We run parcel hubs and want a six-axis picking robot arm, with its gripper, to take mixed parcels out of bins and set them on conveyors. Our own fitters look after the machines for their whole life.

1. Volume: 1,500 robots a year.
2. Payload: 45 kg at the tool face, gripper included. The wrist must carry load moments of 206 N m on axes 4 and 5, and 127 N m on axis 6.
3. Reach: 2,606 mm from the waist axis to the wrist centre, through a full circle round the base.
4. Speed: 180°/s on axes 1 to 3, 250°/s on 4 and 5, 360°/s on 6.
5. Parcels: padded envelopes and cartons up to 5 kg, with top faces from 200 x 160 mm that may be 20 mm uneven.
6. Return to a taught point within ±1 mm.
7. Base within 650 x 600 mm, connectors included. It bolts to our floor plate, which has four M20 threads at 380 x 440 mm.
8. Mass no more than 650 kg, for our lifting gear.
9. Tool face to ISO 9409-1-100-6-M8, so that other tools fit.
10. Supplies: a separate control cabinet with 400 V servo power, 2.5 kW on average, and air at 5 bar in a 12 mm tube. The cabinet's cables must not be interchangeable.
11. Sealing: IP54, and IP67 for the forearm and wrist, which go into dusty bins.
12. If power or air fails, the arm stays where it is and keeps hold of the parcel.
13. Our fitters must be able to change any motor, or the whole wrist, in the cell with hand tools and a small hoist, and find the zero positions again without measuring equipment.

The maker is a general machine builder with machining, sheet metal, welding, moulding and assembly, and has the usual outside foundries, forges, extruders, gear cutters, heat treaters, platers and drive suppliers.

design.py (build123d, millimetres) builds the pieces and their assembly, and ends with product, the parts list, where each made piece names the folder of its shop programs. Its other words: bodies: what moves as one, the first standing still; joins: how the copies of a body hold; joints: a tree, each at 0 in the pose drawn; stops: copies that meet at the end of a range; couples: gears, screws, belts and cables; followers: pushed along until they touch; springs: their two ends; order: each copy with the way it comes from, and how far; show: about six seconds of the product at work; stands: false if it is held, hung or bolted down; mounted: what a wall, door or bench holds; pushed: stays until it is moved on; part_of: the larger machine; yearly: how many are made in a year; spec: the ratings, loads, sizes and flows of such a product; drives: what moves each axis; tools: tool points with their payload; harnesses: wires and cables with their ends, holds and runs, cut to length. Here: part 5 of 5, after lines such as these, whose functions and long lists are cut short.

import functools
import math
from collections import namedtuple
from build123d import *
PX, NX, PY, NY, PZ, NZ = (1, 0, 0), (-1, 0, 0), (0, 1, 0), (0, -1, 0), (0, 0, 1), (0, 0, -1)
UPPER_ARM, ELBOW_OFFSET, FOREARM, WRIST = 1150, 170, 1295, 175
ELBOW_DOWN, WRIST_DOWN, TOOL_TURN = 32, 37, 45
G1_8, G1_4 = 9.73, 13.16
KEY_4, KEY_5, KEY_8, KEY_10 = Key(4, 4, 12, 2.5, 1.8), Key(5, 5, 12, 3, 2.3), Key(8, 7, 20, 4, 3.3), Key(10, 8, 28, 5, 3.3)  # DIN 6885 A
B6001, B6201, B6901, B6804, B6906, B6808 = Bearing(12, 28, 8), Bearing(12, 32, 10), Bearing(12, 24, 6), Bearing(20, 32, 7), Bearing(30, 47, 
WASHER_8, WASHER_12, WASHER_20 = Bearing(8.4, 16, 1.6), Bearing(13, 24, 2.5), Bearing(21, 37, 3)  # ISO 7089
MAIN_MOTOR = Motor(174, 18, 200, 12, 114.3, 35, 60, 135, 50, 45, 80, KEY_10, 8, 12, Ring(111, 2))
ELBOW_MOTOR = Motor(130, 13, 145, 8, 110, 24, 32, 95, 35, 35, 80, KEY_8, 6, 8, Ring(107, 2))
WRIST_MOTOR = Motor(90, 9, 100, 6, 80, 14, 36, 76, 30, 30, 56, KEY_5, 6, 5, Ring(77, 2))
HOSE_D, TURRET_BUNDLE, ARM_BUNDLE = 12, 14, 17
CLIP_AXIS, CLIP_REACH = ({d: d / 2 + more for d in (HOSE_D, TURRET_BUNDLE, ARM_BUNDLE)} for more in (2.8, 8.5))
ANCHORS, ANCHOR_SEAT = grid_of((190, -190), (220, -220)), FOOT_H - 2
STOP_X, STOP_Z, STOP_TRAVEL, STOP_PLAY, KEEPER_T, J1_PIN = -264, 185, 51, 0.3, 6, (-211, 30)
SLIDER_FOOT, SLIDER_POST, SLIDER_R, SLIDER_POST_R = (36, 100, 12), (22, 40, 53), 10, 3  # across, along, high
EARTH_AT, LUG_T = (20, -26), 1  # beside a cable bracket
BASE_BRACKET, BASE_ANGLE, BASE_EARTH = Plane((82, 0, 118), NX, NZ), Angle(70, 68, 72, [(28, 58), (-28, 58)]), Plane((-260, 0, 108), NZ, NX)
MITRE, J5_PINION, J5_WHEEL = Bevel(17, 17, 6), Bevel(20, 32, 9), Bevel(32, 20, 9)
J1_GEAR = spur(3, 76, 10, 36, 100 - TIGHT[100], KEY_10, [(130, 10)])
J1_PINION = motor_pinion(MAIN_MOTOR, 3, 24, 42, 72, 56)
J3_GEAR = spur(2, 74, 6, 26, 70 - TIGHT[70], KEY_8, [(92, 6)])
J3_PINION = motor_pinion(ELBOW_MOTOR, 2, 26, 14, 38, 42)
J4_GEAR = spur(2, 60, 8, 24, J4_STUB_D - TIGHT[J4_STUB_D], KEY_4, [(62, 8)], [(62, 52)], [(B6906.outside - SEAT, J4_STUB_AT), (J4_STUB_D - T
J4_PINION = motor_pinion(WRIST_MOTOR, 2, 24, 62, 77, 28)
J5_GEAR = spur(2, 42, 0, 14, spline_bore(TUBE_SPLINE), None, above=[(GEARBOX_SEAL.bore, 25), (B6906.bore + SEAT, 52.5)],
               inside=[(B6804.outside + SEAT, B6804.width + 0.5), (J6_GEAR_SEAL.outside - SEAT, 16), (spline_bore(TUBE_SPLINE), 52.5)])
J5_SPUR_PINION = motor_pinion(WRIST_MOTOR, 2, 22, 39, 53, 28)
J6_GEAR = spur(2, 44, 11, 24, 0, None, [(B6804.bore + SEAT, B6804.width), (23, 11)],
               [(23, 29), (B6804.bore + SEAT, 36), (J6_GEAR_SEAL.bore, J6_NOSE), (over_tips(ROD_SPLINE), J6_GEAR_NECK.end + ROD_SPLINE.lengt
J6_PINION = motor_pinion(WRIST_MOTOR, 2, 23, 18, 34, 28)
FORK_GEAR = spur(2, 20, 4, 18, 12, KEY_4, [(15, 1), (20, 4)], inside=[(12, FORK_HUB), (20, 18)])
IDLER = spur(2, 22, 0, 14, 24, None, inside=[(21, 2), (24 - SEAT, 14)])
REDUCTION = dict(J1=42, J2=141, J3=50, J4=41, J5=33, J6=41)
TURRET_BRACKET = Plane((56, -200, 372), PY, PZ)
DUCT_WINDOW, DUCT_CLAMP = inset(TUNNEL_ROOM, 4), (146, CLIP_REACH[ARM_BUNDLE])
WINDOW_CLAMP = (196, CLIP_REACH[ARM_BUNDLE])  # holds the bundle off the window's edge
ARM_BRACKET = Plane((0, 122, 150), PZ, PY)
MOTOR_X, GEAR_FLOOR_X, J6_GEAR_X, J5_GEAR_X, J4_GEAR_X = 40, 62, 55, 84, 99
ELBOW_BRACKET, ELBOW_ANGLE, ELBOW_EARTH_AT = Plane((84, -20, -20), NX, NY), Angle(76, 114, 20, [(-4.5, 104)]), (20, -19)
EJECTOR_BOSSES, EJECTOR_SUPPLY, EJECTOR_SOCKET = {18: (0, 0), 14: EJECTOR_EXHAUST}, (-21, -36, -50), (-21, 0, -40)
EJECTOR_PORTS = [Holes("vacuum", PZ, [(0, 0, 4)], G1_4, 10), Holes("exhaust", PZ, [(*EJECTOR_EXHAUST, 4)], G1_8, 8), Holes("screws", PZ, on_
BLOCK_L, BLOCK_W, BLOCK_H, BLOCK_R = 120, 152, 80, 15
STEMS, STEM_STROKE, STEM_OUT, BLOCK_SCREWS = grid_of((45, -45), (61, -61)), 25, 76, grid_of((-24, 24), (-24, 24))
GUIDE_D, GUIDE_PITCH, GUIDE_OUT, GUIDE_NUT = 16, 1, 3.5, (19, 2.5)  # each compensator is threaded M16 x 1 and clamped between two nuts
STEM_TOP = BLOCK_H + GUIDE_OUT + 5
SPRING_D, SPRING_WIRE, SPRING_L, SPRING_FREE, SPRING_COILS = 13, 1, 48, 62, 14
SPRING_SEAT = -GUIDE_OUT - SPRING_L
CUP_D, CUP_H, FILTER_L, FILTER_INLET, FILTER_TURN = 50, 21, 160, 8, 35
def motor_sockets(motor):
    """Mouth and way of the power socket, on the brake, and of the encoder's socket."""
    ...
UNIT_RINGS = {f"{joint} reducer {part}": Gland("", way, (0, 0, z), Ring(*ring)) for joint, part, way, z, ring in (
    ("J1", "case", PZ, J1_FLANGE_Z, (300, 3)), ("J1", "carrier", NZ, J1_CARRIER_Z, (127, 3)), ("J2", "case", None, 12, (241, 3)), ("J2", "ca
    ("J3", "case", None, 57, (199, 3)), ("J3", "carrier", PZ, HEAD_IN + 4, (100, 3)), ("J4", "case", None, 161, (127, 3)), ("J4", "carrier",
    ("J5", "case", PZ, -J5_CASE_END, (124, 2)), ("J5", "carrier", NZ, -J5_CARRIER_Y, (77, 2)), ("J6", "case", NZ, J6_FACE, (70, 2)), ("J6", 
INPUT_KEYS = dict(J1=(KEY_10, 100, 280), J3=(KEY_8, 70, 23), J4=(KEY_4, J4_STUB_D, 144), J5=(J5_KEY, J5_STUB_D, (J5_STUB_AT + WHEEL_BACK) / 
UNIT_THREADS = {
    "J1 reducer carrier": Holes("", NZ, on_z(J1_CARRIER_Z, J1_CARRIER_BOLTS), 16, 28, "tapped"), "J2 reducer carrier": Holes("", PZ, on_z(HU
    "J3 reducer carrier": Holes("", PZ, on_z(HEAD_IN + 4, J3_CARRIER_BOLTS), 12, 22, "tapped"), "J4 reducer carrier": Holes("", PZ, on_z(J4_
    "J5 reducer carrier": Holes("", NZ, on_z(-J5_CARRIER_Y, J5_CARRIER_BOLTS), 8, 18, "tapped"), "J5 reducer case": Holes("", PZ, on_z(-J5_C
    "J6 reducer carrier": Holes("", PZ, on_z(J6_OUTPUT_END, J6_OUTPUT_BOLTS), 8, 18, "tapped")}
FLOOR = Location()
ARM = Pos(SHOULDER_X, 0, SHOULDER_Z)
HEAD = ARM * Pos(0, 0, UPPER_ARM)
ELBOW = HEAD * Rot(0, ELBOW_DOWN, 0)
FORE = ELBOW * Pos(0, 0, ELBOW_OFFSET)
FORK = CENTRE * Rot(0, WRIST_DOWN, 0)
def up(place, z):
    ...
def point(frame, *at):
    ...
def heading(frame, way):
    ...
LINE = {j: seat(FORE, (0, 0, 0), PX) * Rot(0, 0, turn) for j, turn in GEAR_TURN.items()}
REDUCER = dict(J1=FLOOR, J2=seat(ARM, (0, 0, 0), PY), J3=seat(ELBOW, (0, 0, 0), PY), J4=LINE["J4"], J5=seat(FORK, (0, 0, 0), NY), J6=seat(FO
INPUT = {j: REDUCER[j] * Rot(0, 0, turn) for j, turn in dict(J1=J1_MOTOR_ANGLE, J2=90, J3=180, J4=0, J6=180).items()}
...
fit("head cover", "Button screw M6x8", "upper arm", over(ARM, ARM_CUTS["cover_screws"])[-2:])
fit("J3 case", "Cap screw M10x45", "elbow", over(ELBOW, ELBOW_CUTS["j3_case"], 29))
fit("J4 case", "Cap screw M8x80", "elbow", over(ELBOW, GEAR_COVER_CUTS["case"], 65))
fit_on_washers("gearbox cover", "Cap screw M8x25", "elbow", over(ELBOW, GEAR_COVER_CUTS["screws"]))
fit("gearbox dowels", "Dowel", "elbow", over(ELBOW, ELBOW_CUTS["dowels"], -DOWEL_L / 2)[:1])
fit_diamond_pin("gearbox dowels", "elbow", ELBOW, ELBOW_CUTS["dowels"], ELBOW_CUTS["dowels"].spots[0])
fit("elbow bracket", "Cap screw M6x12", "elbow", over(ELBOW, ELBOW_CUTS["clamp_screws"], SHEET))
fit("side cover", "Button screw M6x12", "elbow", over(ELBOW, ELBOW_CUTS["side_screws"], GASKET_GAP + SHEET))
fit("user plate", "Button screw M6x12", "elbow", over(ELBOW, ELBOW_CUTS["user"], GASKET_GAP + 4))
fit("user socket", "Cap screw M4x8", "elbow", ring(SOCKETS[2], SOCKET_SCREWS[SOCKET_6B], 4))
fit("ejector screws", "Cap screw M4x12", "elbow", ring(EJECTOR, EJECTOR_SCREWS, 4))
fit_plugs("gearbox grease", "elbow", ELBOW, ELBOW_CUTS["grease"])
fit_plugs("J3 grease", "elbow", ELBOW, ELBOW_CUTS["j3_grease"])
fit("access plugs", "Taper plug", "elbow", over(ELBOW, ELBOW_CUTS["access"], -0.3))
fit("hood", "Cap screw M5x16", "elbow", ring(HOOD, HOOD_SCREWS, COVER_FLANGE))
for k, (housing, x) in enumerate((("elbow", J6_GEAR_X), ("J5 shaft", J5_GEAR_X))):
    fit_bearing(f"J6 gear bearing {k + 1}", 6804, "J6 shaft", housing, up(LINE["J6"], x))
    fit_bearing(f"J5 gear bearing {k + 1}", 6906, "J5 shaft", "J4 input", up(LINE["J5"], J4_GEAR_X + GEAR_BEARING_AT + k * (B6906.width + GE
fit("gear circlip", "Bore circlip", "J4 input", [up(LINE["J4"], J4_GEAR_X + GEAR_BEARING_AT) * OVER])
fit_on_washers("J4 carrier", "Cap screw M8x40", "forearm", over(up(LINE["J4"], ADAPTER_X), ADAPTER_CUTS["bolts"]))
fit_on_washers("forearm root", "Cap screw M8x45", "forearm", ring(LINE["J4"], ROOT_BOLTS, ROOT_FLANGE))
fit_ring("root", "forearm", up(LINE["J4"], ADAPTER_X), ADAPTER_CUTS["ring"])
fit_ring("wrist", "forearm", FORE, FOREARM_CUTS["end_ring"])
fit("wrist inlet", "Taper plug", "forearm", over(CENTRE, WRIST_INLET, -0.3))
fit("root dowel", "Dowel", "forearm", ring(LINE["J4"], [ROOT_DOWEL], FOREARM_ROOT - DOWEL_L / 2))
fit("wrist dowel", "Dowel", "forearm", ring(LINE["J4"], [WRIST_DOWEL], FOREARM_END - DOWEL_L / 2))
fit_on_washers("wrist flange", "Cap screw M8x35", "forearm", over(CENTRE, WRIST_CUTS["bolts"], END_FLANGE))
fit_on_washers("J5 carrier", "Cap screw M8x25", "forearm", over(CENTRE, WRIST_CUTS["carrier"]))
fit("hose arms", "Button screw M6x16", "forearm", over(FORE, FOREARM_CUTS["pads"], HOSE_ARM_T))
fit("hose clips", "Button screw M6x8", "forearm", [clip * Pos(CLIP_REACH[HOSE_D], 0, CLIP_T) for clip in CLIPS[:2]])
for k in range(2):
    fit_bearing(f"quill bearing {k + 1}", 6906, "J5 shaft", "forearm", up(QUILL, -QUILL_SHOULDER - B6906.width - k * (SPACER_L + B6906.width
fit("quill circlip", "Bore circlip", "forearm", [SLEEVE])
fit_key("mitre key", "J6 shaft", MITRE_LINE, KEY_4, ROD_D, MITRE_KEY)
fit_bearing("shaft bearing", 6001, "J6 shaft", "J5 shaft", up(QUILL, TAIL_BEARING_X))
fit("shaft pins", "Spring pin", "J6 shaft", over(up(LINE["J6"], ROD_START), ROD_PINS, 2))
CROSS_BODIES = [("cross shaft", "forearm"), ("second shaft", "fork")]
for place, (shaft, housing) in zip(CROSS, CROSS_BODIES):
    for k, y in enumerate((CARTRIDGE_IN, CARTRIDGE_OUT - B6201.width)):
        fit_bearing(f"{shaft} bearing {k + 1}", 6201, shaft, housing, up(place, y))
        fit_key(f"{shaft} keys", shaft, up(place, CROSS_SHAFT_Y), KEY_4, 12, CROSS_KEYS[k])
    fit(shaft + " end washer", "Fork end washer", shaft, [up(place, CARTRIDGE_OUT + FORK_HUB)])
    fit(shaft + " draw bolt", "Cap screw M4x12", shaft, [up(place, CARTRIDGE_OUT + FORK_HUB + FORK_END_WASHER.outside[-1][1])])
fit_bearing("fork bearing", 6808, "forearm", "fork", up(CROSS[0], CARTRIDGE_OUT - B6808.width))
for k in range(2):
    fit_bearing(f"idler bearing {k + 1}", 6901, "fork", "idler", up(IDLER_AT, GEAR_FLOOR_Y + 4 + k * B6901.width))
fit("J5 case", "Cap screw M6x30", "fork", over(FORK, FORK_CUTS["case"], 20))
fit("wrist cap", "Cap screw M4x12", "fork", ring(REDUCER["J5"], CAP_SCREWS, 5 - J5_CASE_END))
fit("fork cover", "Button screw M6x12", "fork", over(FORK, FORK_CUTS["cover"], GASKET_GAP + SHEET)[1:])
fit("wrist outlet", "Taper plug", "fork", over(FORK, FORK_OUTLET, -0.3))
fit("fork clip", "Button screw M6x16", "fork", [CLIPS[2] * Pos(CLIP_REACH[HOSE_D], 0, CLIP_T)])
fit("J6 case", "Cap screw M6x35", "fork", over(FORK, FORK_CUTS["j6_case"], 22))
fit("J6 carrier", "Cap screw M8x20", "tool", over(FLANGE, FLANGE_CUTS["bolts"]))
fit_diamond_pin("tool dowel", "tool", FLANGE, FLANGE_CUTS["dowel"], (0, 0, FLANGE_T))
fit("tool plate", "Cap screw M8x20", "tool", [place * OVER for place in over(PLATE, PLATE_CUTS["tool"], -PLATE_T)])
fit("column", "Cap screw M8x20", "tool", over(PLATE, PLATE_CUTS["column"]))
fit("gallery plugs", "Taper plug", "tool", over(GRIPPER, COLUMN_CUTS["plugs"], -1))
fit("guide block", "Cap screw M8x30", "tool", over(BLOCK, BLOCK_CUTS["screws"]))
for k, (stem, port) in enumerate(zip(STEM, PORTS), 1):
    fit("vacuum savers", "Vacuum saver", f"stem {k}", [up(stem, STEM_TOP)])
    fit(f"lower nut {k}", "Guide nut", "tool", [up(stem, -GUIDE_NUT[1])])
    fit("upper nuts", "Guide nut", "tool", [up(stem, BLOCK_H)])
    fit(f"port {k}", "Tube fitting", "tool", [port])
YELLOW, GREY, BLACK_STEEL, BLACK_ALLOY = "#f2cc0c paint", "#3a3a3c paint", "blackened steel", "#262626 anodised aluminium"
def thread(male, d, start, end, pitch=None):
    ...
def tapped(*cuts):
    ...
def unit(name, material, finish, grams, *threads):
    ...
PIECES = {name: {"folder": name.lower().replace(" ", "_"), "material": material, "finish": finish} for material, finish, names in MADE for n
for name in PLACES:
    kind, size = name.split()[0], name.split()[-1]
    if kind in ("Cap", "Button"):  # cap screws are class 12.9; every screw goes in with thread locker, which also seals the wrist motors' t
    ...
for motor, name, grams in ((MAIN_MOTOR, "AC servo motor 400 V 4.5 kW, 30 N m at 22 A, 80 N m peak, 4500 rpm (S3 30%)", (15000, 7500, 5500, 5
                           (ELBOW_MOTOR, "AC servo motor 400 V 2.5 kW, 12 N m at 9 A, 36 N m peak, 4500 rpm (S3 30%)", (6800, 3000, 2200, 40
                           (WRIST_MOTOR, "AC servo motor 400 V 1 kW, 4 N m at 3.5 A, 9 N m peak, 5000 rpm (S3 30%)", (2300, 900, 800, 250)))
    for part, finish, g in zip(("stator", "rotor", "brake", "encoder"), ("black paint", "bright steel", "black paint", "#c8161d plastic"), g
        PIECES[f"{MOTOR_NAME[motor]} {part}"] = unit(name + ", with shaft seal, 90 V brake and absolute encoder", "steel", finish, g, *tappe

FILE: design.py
# rated N m; grams of case, carrier and input
for j, rated, grams in (("J1", 2900, (18000, 28000, 5000)), ("J2", 3400, (7700, 21000, 1100)), ("J3", 1500, (8000, 10500, 1900)), ("J4", 390, (4000, 5000, 900)), ("J5", 390, (2300, 4300, 500)), ("J6", 230, (1900, 1900, 250))):
    for part, g in zip(("case", "carrier", "input"), grams):
        name = f"{j} reducer {part}"
        PIECES[name] = unit(f"two-stage cycloidal reducer {REDUCTION[j]}:1, {rated} N m, with main bearings and oil seal", "steel", "bright steel" if part == "input" else "#101012 paint", g, *tapped(UNIT_THREADS.get(name)))
COMPENSATOR = f"level compensator for a suction cup, {STEM_STROKE} mm stroke, with spring {SPRING_D} x {SPRING_WIRE}, free length {SPRING_FREE}, {SPRING_COILS} coils"
PIECES.update({
    "Gearbox seal": unit("rotary shaft seal 35 x 47 x 7, type A, nbr", "rubber NBR", "black rubber", 12),
    "J6 gear seal": unit("rotary shaft seal 12 x 28 x 7, type A, nbr", "rubber NBR", "black rubber", 7),
    "Wrist seal": unit("rotary shaft seal 32 x 47 x 7, type A, nbr", "rubber NBR", "black rubber", 14),
    "Mitre shaft seal": unit("rotary shaft seal 12 x 22 x 7, type A, nbr", "rubber NBR", "black rubber", 4),
    "Sealing cap": unit("rubber-covered bore sealing cap 40 x 7, nbr", "rubber NBR", "black rubber", 12),
    "Gearbox sealing cap": unit("rubber-covered bore sealing cap 28 x 7, nbr", "rubber NBR", "black rubber", 6),
    "Fork seal": unit("rotary shaft seal 40 x 52 x 7, type A, nbr", "rubber NBR", "black rubber", 14),
    "J1 pipe seal": unit("rotary shaft seal 70 x 90 x 10, type A, nbr", "rubber NBR", "black rubber", 45),
    "J3 pipe seal": unit("rotary shaft seal 50 x 72 x 8, type A, nbr", "rubber NBR", "black rubber", 28),
    "Dowel": {"bought": "ISO2338 8x20"},
    "Diamond pin": unit("diamond locating pin 8 x 20, straight, shank p6, head g6, hardened and ground steel", "steel", "bright steel", 6.5),
    "Washer M8": {"bought": "ISO7089 M8", "finish": BLACK_STEEL},  # 300 HV; its screw is tightened to 22 kN, which is 160 MPa on the aluminium
    "Guide nut": unit("thin panel nut M16x1, hexagon 19, 2.5 thick, brass", "brass", "nickel", 2.4, thread(False, GUIDE_D, 0, GUIDE_NUT[1], GUIDE_PITCH)),
    "Washer M12": {"bought": "ISO7089 M12", "finish": BLACK_STEEL},  # 300 HV: it spreads the bolt's 70 kN over the aluminium
    "Washer M20": {"bought": "ISO7089 M20", "finish": BLACK_STEEL},
    "Anchor bolt": {**unit("hexagon socket anchor screw M20, class 12.9", "steel", BLACK_STEEL, 170, thread(True, 20, -13, -ANCHOR_SEAT - WASHER_20.width)), "hosted": True},  # into the cell's floor plate
    "V-ring": unit("V-ring axial lip seal VA-95, for a 93 to 98 mm shaft, nbr", "rubber NBR", "black rubber", 16),
    "Washer M4": unit("large washer ISO7093 M4, 12 x 1, zinc steel", "mild steel", "zinc steel", 0.8),
    "Spring pin": unit("slotted spring pin ISO 8752 3 x 16, heavy duty, 6.32 kN", "spring steel", BLACK_STEEL, 0.54),
    "Bore circlip": unit("bore circlip DIN 472 47 x 1.75, groove 49.5 x 1.85", "spring steel", BLACK_STEEL, 6.5),
    "Mitre shaft circlip": unit("shaft circlip DIN 471 12 x 1, groove 11.5 x 1.1", "spring steel", BLACK_STEEL, 0.5),
    "Idler circlip": unit("shaft circlip DIN 471 12 x 1, groove 11.5 x 1.1", "spring steel", BLACK_STEEL, 0.5),
    "Needle bearing": unit("drawn cup needle bearing HK1210, 12 x 16 x 10", "bearing steel 100Cr6", "bright steel", 4.6),  # a drawn cup is oversize until its N6 bore closes it
    "Eye bolt": unit("eye bolt DIN580 M12, 340 kg, steel C15E, zinc-plated", "steel", "zinc steel", 180, thread(True, 12, 0, -20.5)),
    "Screw plug": unit("screw plug DIN908 G1/8, steel, hexagon socket 5", "steel", BLACK_STEEL, 7, thread(True, G1_8, 0, -8)),
    "Copper ring": unit("flat sealing ring DIN 7603 10 x 13.5 x 1, copper", "copper", "copper", 0.55),
    "Taper plug": unit("taper screw plug DIN906 R1/8, steel, hexagon socket 5", "steel", BLACK_STEEL, 3.6, thread(True, G1_8, 0, -8)),
    "Buffer": unit("rubber stop buffer 50 x 30 M10, one stud 20 mm", "rubber NR", "black rubber", 110, thread(True, 10, 0, -20)),
    "Hole plug": unit("blanking plug for an 18 mm hole", "rubber NBR", "black rubber", 2),
    "Hose clip": unit("cushioned steel loop clip for a 12 mm hose, M6 eye", "zinc steel", "zinc steel", 12),
    **{f"Cable clamp {d}": unit(f"P-clip {d} mm, band 15 wide, rubber-lined steel, M6", "zinc steel", "zinc steel", grams) for d, grams in ((TURRET_BUNDLE, 14), (ARM_BUNDLE, 16))},
    "Turret socket": unit("heavy-duty bulkhead socket, size 10B, with coding pins and modular crimp inserts, 690 V, to 40 A", "aluminium A380", "#8d9094 paint", 210),
    "Arm socket": unit("heavy-duty bulkhead socket, size 16B, with coding pins and modular crimp inserts, 690 V, to 16 A", "aluminium A380", "#8d9094 paint", 260),
    "User socket": unit("heavy-duty bulkhead socket, size 6B, 24 crimp contacts, 250 V 10 A", "aluminium A380", "#8d9094 paint", 160),
    "Silencer": unit("sintered exhaust silencer G1/8", "sintered bronze", "bronze", 9, thread(True, G1_8, 0, -6)),
    "Battery box": unit("panel battery box with lid, 0.5 A fuse and four 1.5 V D cells, 6 V", "ABS", "black plastic", 680),
    "Air union": unit("push-in pneumatic bulkhead fitting G1/4, 12 mm to 6 mm tube, 10 bar", "brass", "black plastic", 45, thread(True, G1_4, 0, -7)),
    "Hose fitting": unit("push-in pneumatic fitting G1/4, 12 mm tube, straight, vacuum to 10 bar", "brass", "black plastic", 36, thread(True, G1_4, 0, -7)),
    "Ejector": unit("compact vacuum ejector, 60 l/min at 5 bar, with normally open supply valve, blow-off valve, non-return valve and vacuum switch, 24 V 4 W, M12 socket",
                    "aluminium", BLACK_ALLOY, 260, *tapped(*EJECTOR_PORTS)),
    "Vacuum filter": unit("in-line vacuum filter G1/4, with a swivel elbow for 12 mm tube", "aluminium 6061-T6", BLACK_ALLOY, 40, thread(True, G1_4, 0, -7)),
    "Vacuum saver": unit("vacuum saving valve M5, push-in for 4 mm tube, shuts to a 0.7 mm bleed when its cup is uncovered", "brass", "nickel", 7, thread(True, 5, 0, -4)),
    "Tube fitting": unit("push-in pneumatic fitting M5, 4 mm tube, straight, 10 bar", "brass", "black plastic", 7.7, thread(True, 5, 0, -4)),
    "Stem guide": unit(COMPENSATOR, "brass", "nickel", 85, thread(True, GUIDE_D, BLOCK_H + GUIDE_OUT, -GUIDE_OUT, GUIDE_PITCH)),
    "Stem": unit(COMPENSATOR, "steel", BLACK_STEEL, 105, thread(False, 5, STEM_TOP, STEM_TOP - 6), thread(False, G1_8, -STEM_OUT, 10 - STEM_OUT)),
    "Stem spring": unit(COMPENSATOR, "spring steel", BLACK_STEEL, 4),
    "Cup fitting": unit("vacuum suction cup 50 mm, flat, silicone, G1/8 male, 66 N", "brass", "nickel", 12.3, thread(True, G1_8, 0, 7.5)),
    "Suction cup": unit("vacuum suction cup 50 mm, flat, silicone, G1/8 male, 66 N", "silicone", "#a9a59c rubber", 8),
    "Envelope": {**unit("padded envelope 275 x 230", "card", "#e8b552 paint", 250), "prop": True}})


def named(*sets):
    return [copy for name in sets for copy, _ in SETS[name]]


def first(*pieces):
    return [piece + "-1" for piece in pieces]


def each(piece, count):
    return [f"{piece}-{k + 1}" for k in range(count)]


BODIES = {
    "base": first("Base", "Connector plate", "Base side plate", "Connector gasket", "Base gasket", "Stop keeper", "Battery box", "Air union", "Turret socket", "Arm socket",
                  "Base bracket", "Waist pipe", "J1 reducer carrier"),
    "turret": first("Turret", "Turret cover", "Turret gasket", "Waist stop", "Duct plate", "Duct cover", "Duct gasket", "J1 reducer case", "J2 reducer case", "J1 pipe seal", "Cable bracket"),
    "upper arm": first("Upper arm", "Arm hatch", "Arm head cover", "Hole plug", "Head bracket", "Elbow pipe", "J2 reducer carrier", "J3 reducer carrier",
                       "Hatch gasket", "Head gasket", "V-ring") + each("Stop pad", 2) + ["Cable bracket-2"],
    "stop slider": first("Stop slider"),
    "elbow": first("Elbow housing", "Elbow hood", "Elbow side cover", "User plate", "Gearbox cover", "J3 reducer case", "J4 reducer case", "J3 pipe seal", "Gearbox sealing cap",
                   "Hood gasket", "Side gasket", "User gasket", "Angle bracket", "User socket", "Ejector", "Hose fitting", "Silencer"),
    "forearm": first("Forearm", "Forearm adapter", "Wrist body", "J4 reducer carrier", "J5 reducer carrier", "Bearing cartridge", "Outer spacer", "Wrist seal") + each("Hose arm", 2) + each("Hose clip", 2),
    "fork": first("Wrist fork", "Fork cover", "Fork gasket", "Fork seal", "Wrist cap", "Idler pin", "Idler circlip", "J5 reducer case", "J6 reducer case") + ["Bearing cartridge-2", "Hose clip-3"],
    "tool": first("Tool flange", "Sealing cap", "J6 reducer carrier", "Tool plate", "Gripper column", "Guide block", "Vacuum filter") + each("Stem guide", 4),
    "J1 input": first("J1 reducer input", "J1 centre gear"), "J1 rotor": first("J1 pinion"), "J2 rotor": first("J2 reducer input"),
    "J3 input": first("J3 reducer input", "J3 centre gear"), "J3 rotor": first("J3 pinion"), "J4 input": first("J4 reducer input", "J4 gear", "Gearbox seal", "Outer gear spacer"), "J4 rotor": first("J4 pinion"),
    "J5 input": first("J5 reducer input", "Bevel wheel"), "J5 rotor": first("J5 pinion"),
    "J5 shaft": first("Drive tube", "J5 gear", "Inner gear spacer", "J6 gear seal", "Coupling sleeve", "Bevel quill", "Inner spacer", "Mitre shaft seal", "Needle bearing") + each("Tube end", 2),
    "J6 input": ["J6 reducer input-1", "Mitre gear-4"], "second shaft": ["Cross shaft-2", "Mitre gear-3", "Fork gear-2"], "idler": first("Idler gear"), "cross shaft": ["Cross shaft-1", "Mitre gear-2", "Fork gear-1"],
    "J6 shaft": first("Drive shaft", "J6 gear", "Mitre shaft", "Mitre shaft circlip", "Mitre gear") + each("Steady bush", 2) + each("Shaft coupling", 2), "J6 rotor": first("J6 pinion"),
    **{f"stem {k}": [f"Stem-{k}", f"Cup fitting-{k}", f"Suction cup-{k}"] for k in range(1, 5)}}
BODIES["tool"] += each("Stem spring", 4) + first("Envelope")


def hinge(name, on, place, moves=None, travel=None):
    return {"name": name, "type": "hinge", "on": on, "moves": moves or name, "at": point(place), "axis": heading(place, PZ), **({"range": travel} if travel else {})}


# With the tool hose dressed as here, the cell's program keeps J4 and J6 within half a turn each way.
JOINTS = [
    hinge("J1", "base", up(FLOOR, 200), "turret", [-180, 180]),
    hinge("J2", "turret", up(REDUCER["J2"], 40), "upper arm", [-90, 135]),
    hinge("J3", "upper arm", up(REDUCER["J3"], 80) * OVER, "elbow", [-80 + ELBOW_DOWN, 205 + ELBOW_DOWN]),
    hinge("J4", "elbow", up(REDUCER["J4"], 210), "forearm", [-400, 400]),
    hinge("J5", "forearm", REDUCER["J5"], "fork", [-125 + WRIST_DOWN, 125 + WRIST_DOWN]),
    hinge("J6", "fork", up(REDUCER["J6"], 130), "tool", [-400 + TOOL_TURN, 400 + TOOL_TURN]),
    hinge("J1 input", "turret", up(INPUT["J1"], 210)), hinge("J3 input", "elbow", up(INPUT["J3"], 75)), hinge("J4 input", "elbow", up(INPUT["J4"], 200)),
    hinge("J5 input", "forearm", up(INPUT["J5"], 95)), hinge("J6 input", "fork", up(INPUT["J6"], 116)),
    *(hinge(j + " rotor", MOTOR_ON[j], up(ROTOR[j], -50)) for j in MOTORS),
    hinge("J5 shaft", "forearm", up(QUILL, -80)), hinge("J6 shaft", "elbow", up(LINE["J6"], J6_GEAR_X + B6804.width / 2)),
    hinge("cross shaft", "forearm", up(CROSS[0], 52)), hinge("idler", "fork", up(IDLER_AT, 82)), hinge("second shaft", "fork", up(CROSS[1], 52)),
    {"name": "stop slider", "type": "slide", "on": "base", "moves": "stop slider", "at": point(SLIDER, 0, 0, SLIDER_FOOT[2] / 2), "axis": PY, "range": [-STOP_TRAVEL, STOP_TRAVEL]},
    *({"name": f"stem {k}", "type": "slide", "on": "tool", "moves": f"stem {k}", "at": point(place), "axis": PZ, "range": [0, STEM_STROKE]} for k, place in enumerate(STEM, 1))]


def reduces(joint, follower, sign, out):
    return {"follows": follower, "drive": joint, "ratio": sign * REDUCTION[joint], "between": first(joint + " reducer input", f"{joint} reducer {out}"), "unit": True}


def meshes(follower, driver, ratio, *gears):
    return {"follows": follower, "drive": driver, "ratio": ratio, "between": list(gears)}


# The wrist is coupled: the J5 and J6 trains turn with J4 too, and the J6 train with J5. Each couple names only its own axis
COUPLES = [
    reduces("J1", "J1 input", -1, "case"), meshes("J1 rotor", "J1 input", J1_GEAR.teeth / J1_PINION.teeth, "J1 pinion-1", "J1 centre gear-1"),
    reduces("J2", "J2 rotor", 1, "carrier"),
    reduces("J3", "J3 input", 1, "case"), meshes("J3 rotor", "J3 input", -J3_GEAR.teeth / J3_PINION.teeth, "J3 pinion-1", "J3 centre gear-1"),
    reduces("J4", "J4 input", 1, "carrier"), meshes("J4 rotor", "J4 input", -J4_GEAR.teeth / J4_PINION.teeth, "J4 pinion-1", "J4 gear-1"),
    reduces("J5", "J5 input", -1, "case"), meshes("J5 shaft", "J5 input", J5_WHEEL.teeth / J5_PINION.teeth, "Bevel quill-1", "Bevel wheel-1"),
    meshes("J5 rotor", "J5 shaft", -J5_GEAR.teeth / J5_SPUR_PINION.teeth, "J5 pinion-1", "J5 gear-1"),
    reduces("J6", "J6 input", 1, "carrier"), meshes("second shaft", "J6 input", -1, "Mitre gear-3", "Mitre gear-4"), meshes("idler", "second shaft", -FORK_GEAR.teeth / IDLER.teeth, "Idler gear-1", "Fork gear-2"),
    meshes("cross shaft", "idler", -IDLER.teeth / FORK_GEAR.teeth, "Fork gear-1", "Idler gear-1"), meshes("J6 shaft", "cross shaft", 1, "Mitre gear-1", "Mitre gear-2"),
    meshes("J6 rotor", "J6 shaft", -J6_GEAR.teeth / J6_PINION.teeth, "J6 pinion-1", "J6 gear-1")]

PRESSED = [
    ("J1 centre gear-1", "J1 reducer input-1"), ("J3 centre gear-1", "J3 reducer input-1"), ("J4 gear-1", "J4 reducer input-1"), ("Bevel wheel-1", "J5 reducer input-1"), ("Mitre gear-4", "J6 reducer input-1"),
    ("Mitre gear-1", "Mitre shaft-1"), ("Mitre gear-2", "Cross shaft-1"), ("Mitre gear-3", "Cross shaft-2"), ("Fork gear-1", "Cross shaft-1"), ("Fork gear-2", "Cross shaft-2"),
    *((pin, piece) for pin, hub in zip(named("shaft pins"), each("Steady bush", 2) + each("Shaft coupling", 2)) for piece in ("Drive shaft-1", hub)),
    *((coupling, "Drive shaft-1") for coupling in each("Shaft coupling", 2)), ("Coupling sleeve-1", "Bevel quill-1"),
    ("J6 gear seal-1", "J5 gear-1"), ("Mitre shaft seal-1", "Bevel quill-1"), ("Wrist seal-1", "Wrist body-1"), ("Sealing cap-1", "Tool flange-1"), ("Gearbox sealing cap-1", "Elbow housing-1"),
    ("Needle bearing-1", "Bevel quill-1"), ("Idler pin-1", "Wrist fork-1"), ("Gearbox seal-1", "J4 gear-1"), ("Fork seal-1", "Wrist fork-1"),
    ("Bearing cartridge-1", "Wrist body-1"), ("Bearing cartridge-2", "Wrist fork-1"), ("J1 pipe seal-1", "Turret-1"), ("J3 pipe seal-1", "Elbow housing-1"), ("V-ring-1", "Upper arm-1"),
    *((dowel, piece) for name, piece in (("gearbox dowels", "Elbow housing-1"), ("root dowel", "Forearm adapter-1"), ("wrist dowel", "Forearm-1"), ("tool dowel", "Tool flange-1")) for dowel in named(name))]
for name, seats in {
        "J6 gear bearing 1": ("J6 gear-1", "Elbow housing-1"), "J6 gear bearing 2": ("J6 gear-1",),
        "shaft bearing": ("Mitre shaft-1", "Coupling sleeve-1"), "fork bearing": ("Bearing cartridge-1", "Wrist fork-1"),
        **{f"{name} bearing {k}": seats for k in (1, 2) for name, seats in {
            "J5 gear": ("J5 gear-1", "J4 gear-1"), "quill": ("Bevel quill-1", "Wrist body-1"), "idler": ("Idler pin-1", "Idler gear-1"),
            "cross shaft": ("Cross shaft-1", "Bearing cartridge-1"), "second shaft": ("Cross shaft-2", "Bearing cartridge-2")}.items()}}.items():
    PRESSED += zip(named(name), seats)
SNAPPED = [("Hole plug-1", "Arm head cover-1"), ("Bore circlip-1", "J4 gear-1"), ("Bore circlip-2", "Wrist body-1"), ("Mitre shaft circlip-1", "Mitre shaft-1"), ("Idler circlip-1", "Idler pin-1")]


# ---------------------------------------------------------------- order of assembly
def put(what, frame=None, way=PZ, travel=60):
    what = [what] if isinstance(what, str) else what
    return {"put": what, **({"from": heading(frame, way), "travel": travel} if frame is not None else {})}


def lead(what, frame, *moves):
    return {"put": [what], "path": [heading(frame, move) for move in moves]}


def drive_in(name, travel=None):
    """A set of screws, dowels or keys goes in along its own axis."""
    size = named(name)[0].rpartition("-")[0].rpartition("x")[2]
    return put(named(name), SETS[name][0][1], PZ, travel or (int(size) + 2 if size.isdigit() else 25))


def one_by_one(name, travel):
    return [put(copy, place, PZ, travel) for copy, place in SETS[name]]


def on_washers(name, travel=None):
    return [*one_by_one(name + " washers", 20), *one_by_one(name, travel)] if travel else [drive_in(name + " washers"), drive_in(name)]


def group(name, *steps):
    return {"group": name, "steps": list(steps)}


def motor_unit(joint):
    pinion = [put(joint + " pinion-1", ROTOR[joint], PZ, 80), drive_in(joint + " end washer", 50), drive_in(joint + " draw bolt", 60)] if joint != "J2" else []
    return group(joint + " drive", put(named(joint + " motor")), drive_in(joint + " motor ring", 20), drive_in(joint + " motor key"), *pinion)


def reducer_unit(joint, gear=None, way=NZ):
    steps = [put(first(*(f"{joint} reducer {part}" for part in ("case", "carrier", "input"))))]
    steps += [put(named(name + " ring"), REDUCER[joint], gland.way or NZ, 40) for name, gland in UNIT_RINGS.items() if name.startswith(joint)]
    steps += [lead(*SETS[joint + " input key"][0], (0, 0, INPUT_KEYS[joint][0].in_shaft + 0.5), (30 * way[2], 0, 0)), put(gear, REDUCER[joint], way, 50)] if gear else []
    return group(joint + " reducer", *steps)


def plugged(*ports):
    return [drive_in(f"{name} {what}") for name in ports for what in ("rings", "plugs")]


def clamped(*names):
    return [step for name in names for step in (put(named(name + " clamp"), SETS[name + " clamp screw"][0][1], PZ, 30), drive_in(name + " clamp screw", 320 if name == "turret" else None))]


def clamped_past_motor(name, aside):
    """The clamp comes in over or beside the J1 motor, and steps aside to its boss."""
    return [lead(*named(name + " clamp"), FLOOR, (0, -20, 0), aside, (0, -260, 0)), drive_in(name + " clamp screw", 280)]


def compensator(k):
    return [group(f"compensator {k}", put([f"Stem guide-{k}", f"Stem-{k}", f"Stem spring-{k}"]), drive_in(f"lower nut {k}", 100)), put(f"@compensator {k}", FLOOR, NZ, 100)]


def cartridge_unit(k):
    """It is pressed home by its own rim, before its fork gear goes on."""
    shaft, place = CROSS_BODIES[k][0], CROSS[k]
    return group(shaft, put(f"Bearing cartridge-{k + 1}"), put(named(shaft + " bearing 1"), place, NZ, 20), put(f"Cross shaft-{k + 1}", place, PZ, 80), put(named(shaft + " bearing 2"), place, PZ, 30),
                 drive_in(shaft + " keys"), put(f"Mitre gear-{k + 2}", place, NZ, 30))


def fork_gear_on(k):
    shaft = CROSS_BODIES[k][0]
    return [put(f"Fork gear-{k + 1}", FORK, PY, 40), drive_in(shaft + " end washer"), drive_in(shaft + " draw bolt", 25)]


def past_the_cheek(name):
    """The fork still swings free on the reducer's spigot: the fitter turns its cheek aside, and a straight driver reaches each screw."""
    return [lead(copy, FORK, (0, 35, 0), (0, 0, math.copysign(150, (FORK.inverse() * place).position.Z))) for copy, place in SETS[name]]

ORDER = [
    group("waist",
          put("Turret-1"), put("J1 pipe seal-1", FLOOR, NZ, 100), reducer_unit("J1", "J1 centre gear-1", PZ), put("@J1 reducer", FLOOR, NZ, 90), drive_in("J1 case"),
          put("Waist stop-1", FLOOR, NZ), drive_in("waist stop"),
          group("foot", put("Base-1"), group("pipe", put("Waist pipe-1"), drive_in("J1 pipe ring", 20)), put("@pipe", FLOOR, PZ), drive_in("J1 pipe"),
                put("Base bracket-1", FLOOR, NZ, 120), drive_in("base bracket"), put("Stop slider-1", FLOOR, PZ), put("Stop keeper-1", FLOOR, PZ), drive_in("stop keeper")),
          put("@foot", FLOOR, NZ, 180), drive_in("J1 carrier")),
    put("@waist"), *on_washers("anchor", 40), *one_by_one("eyes", 25), drive_in("front buffer"), drive_in("rear buffer"), drive_in("wall plugs"), *plugged("J2 grease", "J1 inlet", "J1 outlet"),
    put("Cable bracket-1", FLOOR, PZ), drive_in("turret bracket"), drive_in("turret earth"),
    motor_unit("J1"), lead("@J1 drive", FLOOR, (0, 0, 100), (0, -260, 0)), drive_in("J1 motor screws"),
    reducer_unit("J2"), put("@J2 reducer", FLOOR, PY, 240), drive_in("J2 case"), motor_unit("J2"), put("@J2 drive", FLOOR, NY, 320), drive_in("J2 motor screws"),
    group("upper arm", put("Upper arm-1"), put("V-ring-1", FLOOR, PY, 20), *(put(pad, place, PZ, 20) for pad, place in zip(each("Stop pad", 2), STOP_PADS))),
    put("@upper arm", FLOOR, PY, 200), drive_in("J2 carrier washers"), drive_in("J2 carrier"),
    lead("Cable bracket-2", ARM, (0, 6, 0), (0, 0, -11), (0, 110, 0)), drive_in("arm bracket"), drive_in("upper arm earth"), put("Duct plate-1", FLOOR, PY), drive_in("duct plate"),
    group("elbow",
          put("Elbow housing-1"), *plugged("gearbox grease", "J3 grease"), put("J3 pipe seal-1", ELBOW, PY, 120), reducer_unit("J3", "J3 centre gear-1"), put("@J3 reducer", ELBOW, PY, 110), drive_in("J3 case"),
          put(named("J6 gear bearing 1"), ELBOW, PX, 80), drive_in("elbow retainer washers"), drive_in("elbow retainers"),
          group("inner gear", put("J6 gear-1"), put(named("J6 gear bearing 2"), ELBOW, PX, 45)),
          # An anvil reaches through the gear wall and backs the bearing's inner ring while the gear is pressed in; the cap then closes its way.
          put("@inner gear", ELBOW, PX, 100), put("Gearbox sealing cap-1", ELBOW, NX, 20),
          motor_unit("J4"), lead("@J4 drive", ELBOW, (-78, 0, 0), (0, 5, 12), (-5.5, 0, 0), (0, 6, 8), (0, 0, 220)), *one_by_one("J4 motor screws", 150), drive_in("access plugs"),
          motor_unit("J5"), lead("@J5 drive", ELBOW, (-5.8, 0, 0), (0, 0, 10), (-57.7, 0, 0), (0, 0, 140)), drive_in("J5 motor screws"),
          motor_unit("J6"), lead("@J6 drive", ELBOW, (-50, 0, 0), (0, 0, 120)), drive_in("J6 motor screws"),
          put("Angle bracket-1", ELBOW, NY, 190), drive_in("elbow bracket"), drive_in("elbow earth"), motor_unit("J3"), put("@J3 drive", ELBOW, NY, 240), drive_in("J3 motor screws"),
          drive_in("gearbox dowels"), put("Gearbox cover-1", ELBOW, PX), *on_washers("gearbox cover"),
          group("outer gears",
                put("J4 gear-1"), put(named("J5 gear bearing 2"), ELBOW, NX, 45), put(first("Inner gear spacer", "Outer gear spacer"), ELBOW, NX, 35), put(named("J5 gear bearing 1"), ELBOW, NX, 25),
                drive_in("gear circlip"), put("Gearbox seal-1", ELBOW, NX, 20), group("middle gear", put("J5 gear-1"), put("J6 gear seal-1", ELBOW, NX, 25)), put("@middle gear", ELBOW, NX, 45)),
          reducer_unit("J4", "@outer gears"), put("@J4 reducer", ELBOW, PX, 100), drive_in("J4 case")),
    put("@elbow", FLOOR, NY), drive_in("J3 carrier washers"), drive_in("J3 carrier"), drive_in("J3 pipe ring", 80), put("Elbow pipe-1", FLOOR, PY, 220), drive_in("J3 pipe"),
    # Both harnesses come finished and tested. Their small plugs go ahead, through the base's rear opening and up the hollow axes.
    # Each clamp is closed with its joint at mid travel; the head's is closed on its bracket, which then slides down into the arm.
    *clamped("turret base", "arm base"), *clamped_past_motor("arm rise", (0, 0, 20)), *clamped_past_motor("arm return", (-14, 0, 0)),
    *clamped("turret rise", "turret", "window", "duct", "arm"), put(named("elbow clamp"), ELBOW, NY, 80), drive_in("elbow clamp screw"), drive_in("base earth"),
    group("head clamp", put("Head bracket-1"), *clamped("head")), lead("@head clamp", ARM, (0, 9, 0), (0, 0, 150), (0, 60, 0)), drive_in("head bracket"),
    put("Forearm adapter-1", FORE, PX), *on_washers("J4 carrier"), drive_in("root dowel"), drive_in("root ring", 20),
    # Each long shaft is plugged in by itself, in sight, before the forearm goes over both; their front ends stand out of it for the wrist.
    group("outer shaft", put("Drive tube-1"), put("Tube end-1", FORE, NX, 30), put("Tube end-2", FORE, PX, 30)), put("@outer shaft", FORE, PX, 210),
    group("inner shaft", put("Drive shaft-1"), put("Steady bush-1", FORE, NX, 360), put("Steady bush-2", FORE, PX, 360), put("Shaft coupling-1", FORE, NX, 30), put("Shaft coupling-2", FORE, PX, 30), drive_in("shaft pins")),
    put("@inner shaft", FORE, PX, 1050),
    put("Forearm-1", FORE, PX, 860), *on_washers("forearm root", 47), drive_in("wrist dowel"), drive_in("wrist ring", 20),
    group("wrist",
          put("Wrist body-1"), drive_in("wrist inlet"),
          group("drive line",
                put("Bevel quill-1"), put("Needle bearing-1", FORE, PX, 30), put("Mitre shaft seal-1", FORE, NX, 20),
                put(named("quill bearing 1"), FORE, NX, 120), put(first("Inner spacer", "Outer spacer"), FORE, NX, 110), put(named("quill bearing 2"), FORE, NX),
                group("mitre shaft", put("Mitre shaft-1"), put(named("shaft bearing"), FORE, NX, 40), put("Mitre shaft circlip-1", FORE, NX, 30)), put("@mitre shaft", FORE, NX, 135),
                put("Coupling sleeve-1", FORE, NX, 70), lead(*SETS["mitre key"][0], (0, 0, KEY_4.in_shaft + 0.2), (20, 0, 0)), put("Mitre gear-1", FORE, PX, 30)),
          put("@drive line", FORE, NX, 180), drive_in("quill circlip", 80), put("Wrist seal-1", FORE, NX, 30),
          group("fork", put("Wrist fork-1"), put("Fork seal-1", FORK, PY), drive_in("wrist outlet")), put("@fork", FORK, PX, 200),
          reducer_unit("J5", "Bevel wheel-1"), put("@J5 reducer", FORK, NY, 90), *past_the_cheek("J5 carrier washers"), *past_the_cheek("J5 carrier"),
          # The fork's far bearing centres it within the play of the reducer's spigot; only then are the case screws tightened.
          cartridge_unit(0), put("@cross shaft", FORK, PY, 110), put(named("fork bearing"), FORK, PY, 40), drive_in("fork retainer washers", 40), drive_in("fork retainers", 40),
          drive_in("J5 case"), put("Wrist cap-1", FORK, NY), drive_in("wrist cap"),
          cartridge_unit(1), put("@second shaft", FORK, PY, 110), *fork_gear_on(0), *fork_gear_on(1), put("Idler pin-1", FORK, PY),
          group("idler", put("Idler gear-1"), put(named("idler bearing 1"), FORK, PY, 20), put(named("idler bearing 2"), FORK, PY, 20)), put("@idler", FORK, PY), put("Idler circlip-1", FORK, PY, 20),
          put("Fork gasket-1", FORK, PY), put("Fork cover-1", FORK, PY), drive_in("fork cover"), reducer_unit("J6", "Mitre gear-4"), put("@J6 reducer", FORK, PX), drive_in("J6 case"),
          put("Tool flange-1", FORK, PX), put("Sealing cap-1", FORK, PX, 20), drive_in("J6 carrier"), drive_in("tool dowel")),
    put("@wrist", FORE, PX), *on_washers("wrist flange", 37),
    group("connector plate", put("Connector plate-1"), put(first("Turret socket", "Arm socket", "Battery box"), FLOOR, NX, 80), put("Air union-1", FLOOR, NX), drive_in("base sockets")),
    put("Connector gasket-1", FLOOR, NX), put("@connector plate", FLOOR, NX, 80), drive_in("connector plate"),
    group("user plate", put("User plate-1"), put("User socket-1", ELBOW, PX), drive_in("user socket"),
          put("Ejector-1", ELBOW, NX), drive_in("ejector screws"), put(first("Hose fitting", "Silencer"), ELBOW, PX)),
    put("User gasket-1", ELBOW, PX), put("@user plate", ELBOW, PX, 100), drive_in("user plate", 50),
    put("Base gasket-1", FLOOR, NY), put("Base side plate-1", FLOOR, NY), drive_in("side plate"), put("Turret gasket-1", TURRET_COVER, PZ, 260), put("Turret cover-1", TURRET_COVER, PZ, 260), drive_in("turret cover"),
    put("Duct gasket-1", FLOOR, PY, 90), put("Duct cover-1", FLOOR, PY, 90), drive_in("duct cover"), put("Hatch gasket-1", FLOOR, PY), put("Arm hatch-1", FLOOR, PY), drive_in("hatch"),
    put("Head gasket-1", FLOOR, PY), put("Arm head cover-1", FLOOR, PY), drive_in("head cover"), put("Hole plug-1", FLOOR, PY, 15),
    put("Side gasket-1", ELBOW, NY), put("Elbow side cover-1", ELBOW, NY), drive_in("side cover"), put("Hood gasket-1", HOOD, PZ, 140), put("Elbow hood-1", HOOD, PZ, 140), drive_in("hood"),
    put(each("Hose arm", 2), FORE, PZ), drive_in("hose arms"), put(each("Hose clip", 2), FORE, PY), drive_in("hose clips"), put("Hose clip-3", FORK, PY), drive_in("fork clip"),
    group("column", put("Gripper column-1"), drive_in("gallery plugs"), put("Tool plate-1", PLATE, PZ), drive_in("column")), put("@column", FORK, PX), drive_in("tool plate"),
    put("Vacuum filter-1", FILTER, PZ, 20), *(drive_in(f"port {k}") for k in range(1, 5)),
    group("cups", put("Guide block-1"), *(step for k in range(1, 5) for step in compensator(k)), drive_in("upper nuts"),
          *(put([f"Cup fitting-{k}", f"Suction cup-{k}"], FLOOR, NZ, 20) for k in range(1, 5)), drive_in("vacuum savers")),
    put("@cups", FLOOR, NZ), drive_in("guide block"), put("Envelope-1", FLOOR, NZ)]

# ---------------------------------------------------------------- wiring
# The cabinet holds the six-axis amplifier, the supplies and the stop board; its cables plug into the two sockets on the base.
#   400 V three-phase, amplifier channels 1 to 6, in r.m.s. amps, rated and peak: J1 and J2 22 and 60 through Turret socket-1;
#   J3 9 and 27, J4 to J6 3.5 and 8 through Arm socket-1. At full axis speed no motor makes more than 350 V. Each channel's limit protects its wires.
#   Earth: a core to each motor, and a wire to a screw of its own in base, turret, upper arm and elbow. Forearm and wrist carry no wires.
#   90 V brakes, one output an axis, 0.4 A: in each motor's power plug. The two-channel stop circuit cuts amplifier and brake outputs.
#   5 V encoders, 0.3 A each, with a screened serial pair to the axis board. 6 V from the battery box keeps their counts.
#   24 V, 1 A, and six user signals, I/O board: Arm socket-1 to User socket-1 on the elbow. Five more wires serve the ejector's two valves and its vacuum switch.
#   Air, 5 bar: base union to the ejector in the elbow. Vacuum: hose along the forearm, filter, column, and a saving valve on each cup's stem.
# All wires are fine-stranded torsion wires with thin PTFE walls, which slide on each other in a loose braid.
TORSION = "torsion-rated +-360 deg/m"  # the wires, pairs and air hose inside the arm are bought to this rating
MOTOR_WIRE = {MAIN_MOTOR: (4, 22, "M23 6", "M12 8"), ELBOW_MOTOR: (1.5, 9, "Mega-Fit 2x3", "Micro-Fit 2x3"), WRIST_MOTOR: (0.75, 3.5, "Mini-Fit 2x3", "Micro-Fit 2x3")}  # mm2, A, plugs


def end(on, by, frame, at, out, **more):
    return {"on": on, "by": by, "at": point(frame, *at), "out": heading(frame, out), **more}


def hold(frame, at, along, **kind):
    return {**kind, "at": point(frame, *at), "along": heading(frame, tuple(Vector(along).normalized()))}


def via(frame, *spots):
    return [point(frame, *spot) for spot in spots]


def sleeved(*run):
    return {"via": list(run), "cover": "braid"}


def clamp_hold(name):
    (copy, place), = SETS[name + " clamp"]
    return hold(place, (0, 0, CLIP_AXIS[TURRET_BUNDLE if "turret" in name else ARM_BUNDLE]), PY, by=copy)


def socket_end(k, plate_name):
    """The wired insert is screwed into its housing."""
    return end(plate_name, "heavy-duty", SOCKETS[k], (0, 0, -14), NZ, drawn=first("Turret socket", "Arm socket", "User socket")[k], amps=(40, 16, 10)[k], row=heading(SOCKETS[k], PY), keyed="housing size and coding pins")


def inline_end(mate, out):
    return {"by": "Micro-Fit 2x4", "at": point(ELBOW, *USER_JOINT), "out": heading(ELBOW, out), "row": heading(ELBOW, PZ), "mates": mate, "body": "elbow"}


def earth_end(body, bracket, out, at=EARTH_AT, screw=5):
    return {body + " earth": end(named(body + " earth")[0], f"ring M{screw}", bracket, (*at, 0), out, row=heading(bracket, PZ))}


def earth_wire(body, pin, size):
    return ["PE", f"socket.{pin}", body + " earth.1", f"{size} mm2 PTFE flex {TORSION} 600 V green-yellow", 0]


def battery_end(x, pins):
    return end("Battery box-1", f"JST XH {pins}", BATTERY, (x, 0, -62), NZ, row=heading(BATTERY, PY))


def motor_ends(joint):
    motor, ends = MOTORS[joint], {}
    for k, (name, (at, way)) in enumerate(zip(("power", "encoder"), motor_sockets(motor))):
        ends[f"{joint} {name}"] = end(named(joint + " motor")[2 + k], MOTOR_WIRE[motor][2 + k], MOTOR[joint], at, way, keyed="axis number on a sleeve", row=heading(MOTOR[joint], PY))
    return ends


def signal_wires(lines, start, finish, after_pin=0):
    return [[net, f"{start}.{after_pin + pin}", f"{finish}.{pin}", f"0.25 mm2 PTFE flex {TORSION} {colour}", amps] for pin, (net, colour, amps) in enumerate(lines, 1)]


def motor_wires(joints):
    wires = []
    for k, j in enumerate(joints):
        size, amps = MOTOR_WIRE[MOTORS[j]][:2]
        brake = size if MOTORS[j] == ELBOW_MOTOR else 0.5
        leads = [("U", size, "red", amps), ("V", size, "white", amps), ("W", size, "black", amps), ("PE", size, "green-yellow", 0), ("BK+", brake, "orange", 0.4), ("BK-", brake, "blue", 0.4)]
        wires += [[net if net == "PE" else f"{j} {net}", f"socket.{10 * k + pin}", f"{j} power.{pin}", f"{mm2} mm2 PTFE flex {TORSION} 600 V {colour}", load] for pin, (net, mm2, colour, load) in enumerate(leads, 1)]
        wires += signal_wires([("+5V", "red", 0.3), ("0V", "black", 0.3)], "socket", j + " encoder", 10 * k + 6)
        wires += [[net, f"battery.{2 * k + pin}", f"{j} encoder.{4 + pin}", f"AWG26 PTFE flex {TORSION} {colour}", 0.01] for pin, (net, colour) in enumerate((("+6V", "red"), ("0V battery", "black")), 1)]
    return wires


def encoder_cables(joints):
    return [{"kind": "2x0.14 screened twisted-pair robot cable, PTFE, " + TORSION, "d": 3, "from": "socket", "to": j + " encoder",
             "cores": [[f"{j} {net}", str(10 * k + 6 + pin), str(pin), colour, 0.02] for pin, net, colour in ((3, "SD+", "green"), (4, "SD-", "yellow"))]} for k, j in enumerate(joints)]


TURRET_AXES, ARM_AXES = ("J1", "J2"), ("J3", "J4", "J5", "J6")
USER_LINES = [("+24V", "red", 1), ("0V user", "blue", 1), *((f"IO{k}", colour, 0.2) for k, colour in enumerate(("white", "brown", "green", "yellow", "grey", "pink"), 1))]
EJECTOR_LINES = [("+24V", "brown", 0.05), ("suction off", "white", 0.06), ("0V user", "blue", 0.17), ("part held", "black", 0.01), ("blow off", "grey", 0.06)]
USER_JOINT = (50, -160, -8)  # the plug pair of the user socket's tail
HARNESSES = [
    {"name": "Turret", "after": named("J3 pipe")[0],
     "ends": {"socket": socket_end(0, "Connector plate-1"), "battery": battery_end(-22, 4), **motor_ends("J1"), **motor_ends("J2"), **earth_end("turret", TURRET_BRACKET.location, PX)},
     "holds": {"foot": hold(FLOOR, (-110, -30, 28), PX), "base": clamp_hold("turret base"), "rise": clamp_hold("turret rise"), "turret": clamp_hold("turret"), "fork": hold(FLOOR, (56, -176, 440), PZ)},
     "runs": [sleeved("socket", 228, *via(FLOOR, (-250, -96, 78), (-185, -56, 52)), "foot"), sleeved("battery", 215, *via(FLOOR, (-220, 80, 78), (-180, 0, 66)), "foot"), sleeved("foot", 142, *via(FLOOR, (-30, -16, 20)), "base"),
              sleeved("base", 555, *via(FLOOR, (4, -15, 160), (12, -19, 320), (22, -38, 450)), "rise"),
              sleeved("rise", 400, *via(FLOOR, (33, -68, 647), (48, -104, 600), (50, -100, 520), (66, -78, 440)), "turret"), ["turret", 85, "fork"],
              sleeved("fork", 270, *via(FLOOR, (72, -160, 476), (98, -112, 452), (118, -68, 444), (146, -84, 458)), "J2 power"), ["fork", 140, "J2 encoder"],
              sleeved("fork", 260, *via(FLOOR, (44, -204, 476), (18, -232, 440), (-18, -244, 400)), "J1 power"), sleeved("fork", 230, *via(FLOOR, (40, -192, 510), (4, -236, 560), (-36, -254, 572)), "J1 encoder"),
              ["turret earth", 155, *via(FLOOR, (94, -140, 392), (92, -135, 425), (72, -165, 414)), "fork"]],
     "wires": [*motor_wires(TURRET_AXES), earth_wire("turret", 21, 4)], "cables": encoder_cables(TURRET_AXES)},
    {"name": "Arm", "after": named("J3 pipe")[0],
     "ends": {"socket": socket_end(1, "Connector plate-1"), "battery": battery_end(0, 8), "user": inline_end("User tail.plug", NX),
              "air in": end("Air union-1", "fitting", UNION, (0, 0, -20), NZ), "air out": end("Ejector-1", "fitting", EJECTOR, EJECTOR_SUPPLY, NX), "ejector": end("Ejector-1", "M12 5", EJECTOR, EJECTOR_SOCKET, NX),
              **earth_end("base", BASE_EARTH.location, PX, (0, 0), 8), **earth_end("upper arm", ARM * ARM_BRACKET.location, NX),
              **earth_end("elbow", ELBOW * ELBOW_BRACKET.location, PX, ELBOW_EARTH_AT), **{name: e for j in ARM_AXES for name, e in motor_ends(j).items()}},
     "holds": {"foot": hold(FLOOR, (-130, 14, 30), PX), "base": clamp_hold("arm base"), "rise": clamp_hold("arm rise"), "return": clamp_hold("arm return"), **{name: clamp_hold(name) for name in ("window", "duct", "arm", "head", "elbow")},
               "J3 motor": hold(ELBOW, (-28, -148, 60), (-6, 5, 5)), "wrist motors": hold(ELBOW, (-160, -70, 88), PY)},
     "runs": [sleeved("socket", 196, *via(FLOOR, (-255, -22, 78), (-200, -4, 56)), "foot"), ["air in", 185, *via(FLOOR, (-225, 48, 56)), "foot"], ["base earth", 170, "foot"], sleeved("battery", 185, "foot"), sleeved("foot", 162, *via(FLOOR, (-34, 12, 18)), "base"),
              sleeved("base", 539, *via(FLOOR, (-6, 10, 160), (-14, -12, 320), (-16, -38, 450)), "rise"), sleeved("rise", 278, *via(FLOOR, (-56, -34, 636), (-118, -28, 590)), "return"),
              sleeved("return", 448, *via(FLOOR, (-124, -26, 415), (-84, -18, 384), (-62, 30, 366), (-56, 140, 348), (-30, 218, 356)), "window"), sleeved("window", WINDOW_CLAMP[0] - DUCT_CLAMP[0], "duct"),
              sleeved("duct", 450, *via(FLOOR, (122, 256, 532), (150, 212, 565), (152, 156, 600), (162, 142, 700)), "arm"),
              sleeved("arm", 708, "head"), sleeved("head", 520, *via(HEAD, (0, 160, -110), (0, 172, -40), (0, 130, 0), (0, 0, 0)), "elbow"),
              ["upper arm earth", 160, *via(ARM, (-24, 140, 130), (-4, 150, 160)), "arm"], ["elbow earth", 205, *via(ELBOW, (26, -45, 0), (24, -145, -8), (10, -160, -4)), "elbow"],
              sleeved("elbow", 100, *via(ELBOW, (-3, -162, 26)), "J3 motor"), ["elbow", 65, "user"],
              ["J3 motor", 100, *via(ELBOW, (-80, -136, 99)), "J3 power"], ["J3 motor", 120, *via(ELBOW, (-60, -150, 84), (-92, -171, 86)), "J3 encoder"],
              ["elbow", 200, *via(ELBOW, (20, -170, -14), (66, -140, -30)), "air out"], ["elbow", 170, *via(ELBOW, (30, -166, 10), (76, -150, 14)), "ejector"],
              sleeved("J3 motor", 175, *via(ELBOW, (-75, -116, 82), (-130, -108, 86)), "wrist motors"),
              ["wrist motors", 145, *via(ELBOW, (-160, -30, 112), (-135, -52, 142)), "J4 power"], sleeved("wrist motors", 225, *via(ELBOW, (-150, -20, 100), (-165, -30, 130), (-155, -58, 115)), "J4 encoder"),
              ["wrist motors", 165, *via(ELBOW, (-145, -20, 150)), "J5 power"], ["wrist motors", 170, *via(ELBOW, (-150, -25, 130), (-150, -48, 175)), "J5 encoder"],
              ["wrist motors", 190, *via(ELBOW, (-145, 10, 140)), "J6 power"], sleeved("wrist motors", 215, *via(ELBOW, (-152, 10, 135), (-148, 32, 195)), "J6 encoder")],
     "wires": [*motor_wires(ARM_AXES), *signal_wires(USER_LINES, "socket", "user", 40), *signal_wires(EJECTOR_LINES, "socket", "ejector", 48),
               earth_wire("base", 54, 4), earth_wire("upper arm", 55, 1.5), earth_wire("elbow", 56, 1.5)],
     "cables": [*encoder_cables(ARM_AXES), {"kind": "PU hose 6x4, " + TORSION, "d": 6, "from": "air in", "to": "air out"}]},
    {"name": "User tail", "after": "@user plate", "ends": {"plug": inline_end("Arm.user", PX), "socket": socket_end(2, "User plate-1")},
     "runs": [["plug", 65, "socket"]], "wires": signal_wires(USER_LINES, "plug", "socket")},
    {"name": "Tool vacuum",
     "ends": {"elbow": end("Hose fitting-1", "fitting", HOSE_FITTING, (0, 0, 3), PZ), "filter": end("Vacuum filter-1", "fitting", FILTER, (FILTER_INLET, 0, FILTER_L), PX)},
     "holds": {f"clip {k}": hold(clip, (0, 0, CLIP_AXIS[HOSE_D]), PY, by=f"Hose clip-{k}") for k, clip in enumerate(CLIPS, 1)},
     "runs": [["elbow", 1140, *via(FLOOR, (322, -40, 1560), (335, -30, 1335), (460, 0, 1222), (570, 60, 1335), (560, 95, 1540), (590, 80, 1640)), "clip 1"], ["clip 1", 338, "clip 2"],
              ["clip 2", 585, *via(FLOOR, (1100, 130, 1330), (1170, 220, 1230), (1260, 150, 1230)), "clip 3"],
              ["clip 3", 760, *via(FLOOR, (1360, 170, 1100), (1270, 310, 1110), (1170, 300, 1170), (1190, 130, 1080)), "filter"]],
     "cables": [{"kind": "PU hose 12x8 black", "d": HOSE_D, "from": "elbow", "to": "filter"}]},
    *({"name": f"Cup tube {k + 1}",
       "ends": {"column": end(named(f"port {k + 1}")[0], "fitting", port, (0, 0, 16.7), PZ), "stem": end(saver, "fitting", place, (0, 0, 16.7), PZ)},
       "runs": [["column", 90, "stem"]], "cables": [{"kind": "PU hose 4x2.5 black", "d": 4, "from": "column", "to": "stem"}]}
      for k, (port, (saver, place)) in enumerate(zip(PORTS, SETS["vacuum savers"])))]

# rated and peak N m at the joint, degrees a second, and the joint that its motor turns with; the J6 motor turns with J4 as well
# The amplifier holds J6's peak to what the teeth of its mitre gears bear.
DRIVES = dict(J1=(2900, 7200, 180), J2=(3400, 8500, 180), J3=(1400, 3700, 180), J4=(320, 720, 250), J5=(310, 700, 250, "J4"), J6=(200, 350, 360, "J5"))

product = {
    "name": "Six-axis picking robot, 45 kg, 2,606 mm reach",
    "yearly": 1500,
    "pieces": PIECES,
    "bodies": {body: members + RIDERS.get(body, []) for body, members in BODIES.items()},
    "joins": [*([a, b, "press"] for a, b in PRESSED), *([a, b, "snap"] for a, b in SNAPPED), *([piece, "Drive tube-1", "weld"] for piece in each("Tube end", 2)),
              *([pad, "Upper arm-1", "glue"] for pad in each("Stop pad", 2))],
    "joints": JOINTS,
    "couples": COUPLES,
    "followers": [{"joint": "stop slider", "between": ["Stop slider-1", "Waist stop-1"], "pushed": True}],
    "stops": [*({"joint": "stop slider", "at": side * STOP_TRAVEL, "between": ["Stop slider-1", "Base-1"]} for side in (1, -1)),
              *({"joint": f"stem {k}", "at": 0, "between": [f"Stem-{k}", f"Stem guide-{k}"]} for k in range(1, 5))],  # the other end of the stroke lies inside the compensator
    "springs": [{"copy": f"Stem spring-{k}", "from": [f"stem {k}", point(place, 0, 0, SPRING_SEAT)], "to": ["tool", point(place, 0, 0, -GUIDE_OUT)]} for k, place in enumerate(STEM, 1)],
    "drives": [{"joint": j, "by": named(j + " motor")[:2], "brake": True, **dict(zip(("rated", "peak", "speed", "with"), rating))} for j, rating in DRIVES.items()],
    "tools": [{"on": "Tool flange-1", "at": point(FORK, WRIST, 0, 0), "payload_kg": 45}],
    "harnesses": HARNESSES,
    "order": ORDER,
    "stands": False,
    "mounted": ["Base-1"],
    "part_of": "parcel picking cell",
    "spec": {"grams": 574000, "mates": [["Tool flange-1", "PCD 100"]], "volts": 400, "watts": 2500, "ip": 54,
             "flows": [{"of": "air", "bar": -0.7, "in": point(port, 0, 0, 10), "out": point(FILTER, 0, 0, 10), "bore": 2} for port in PORTS],  # the vacuum's ways through the column; the hoses stand under harnesses
             "loads": [{"on": "Tool flange-1", "newtons": 441, "way": NZ}, *({"joint": j, "newton_metres": moment} for j, moment in dict(J4=206, J5=206, J6=127).items())]},
    "show": [
        {"move": {"J2": -10, "J3": 14, "J5": -24}, "seconds": 0.9},
        {"move": {"J1": 95, "J2": 20, "J3": 12, "J5": 8, "J6": 25}, "seconds": 1.4},
        {"move": {"J1": 0, "J2": -18, "J3": 30, "J4": 60, "J5": -20, "J6": -45}, "seconds": 1.4},
        {"move": {"J1": -90, "J2": 28, "J3": 18, "J4": 0, "J5": 10, "J6": 0}, "seconds": 1.4},
        {"move": {"J1": 0, "J2": 0, "J3": 0, "J5": 0}, "seconds": 1.2}],
}
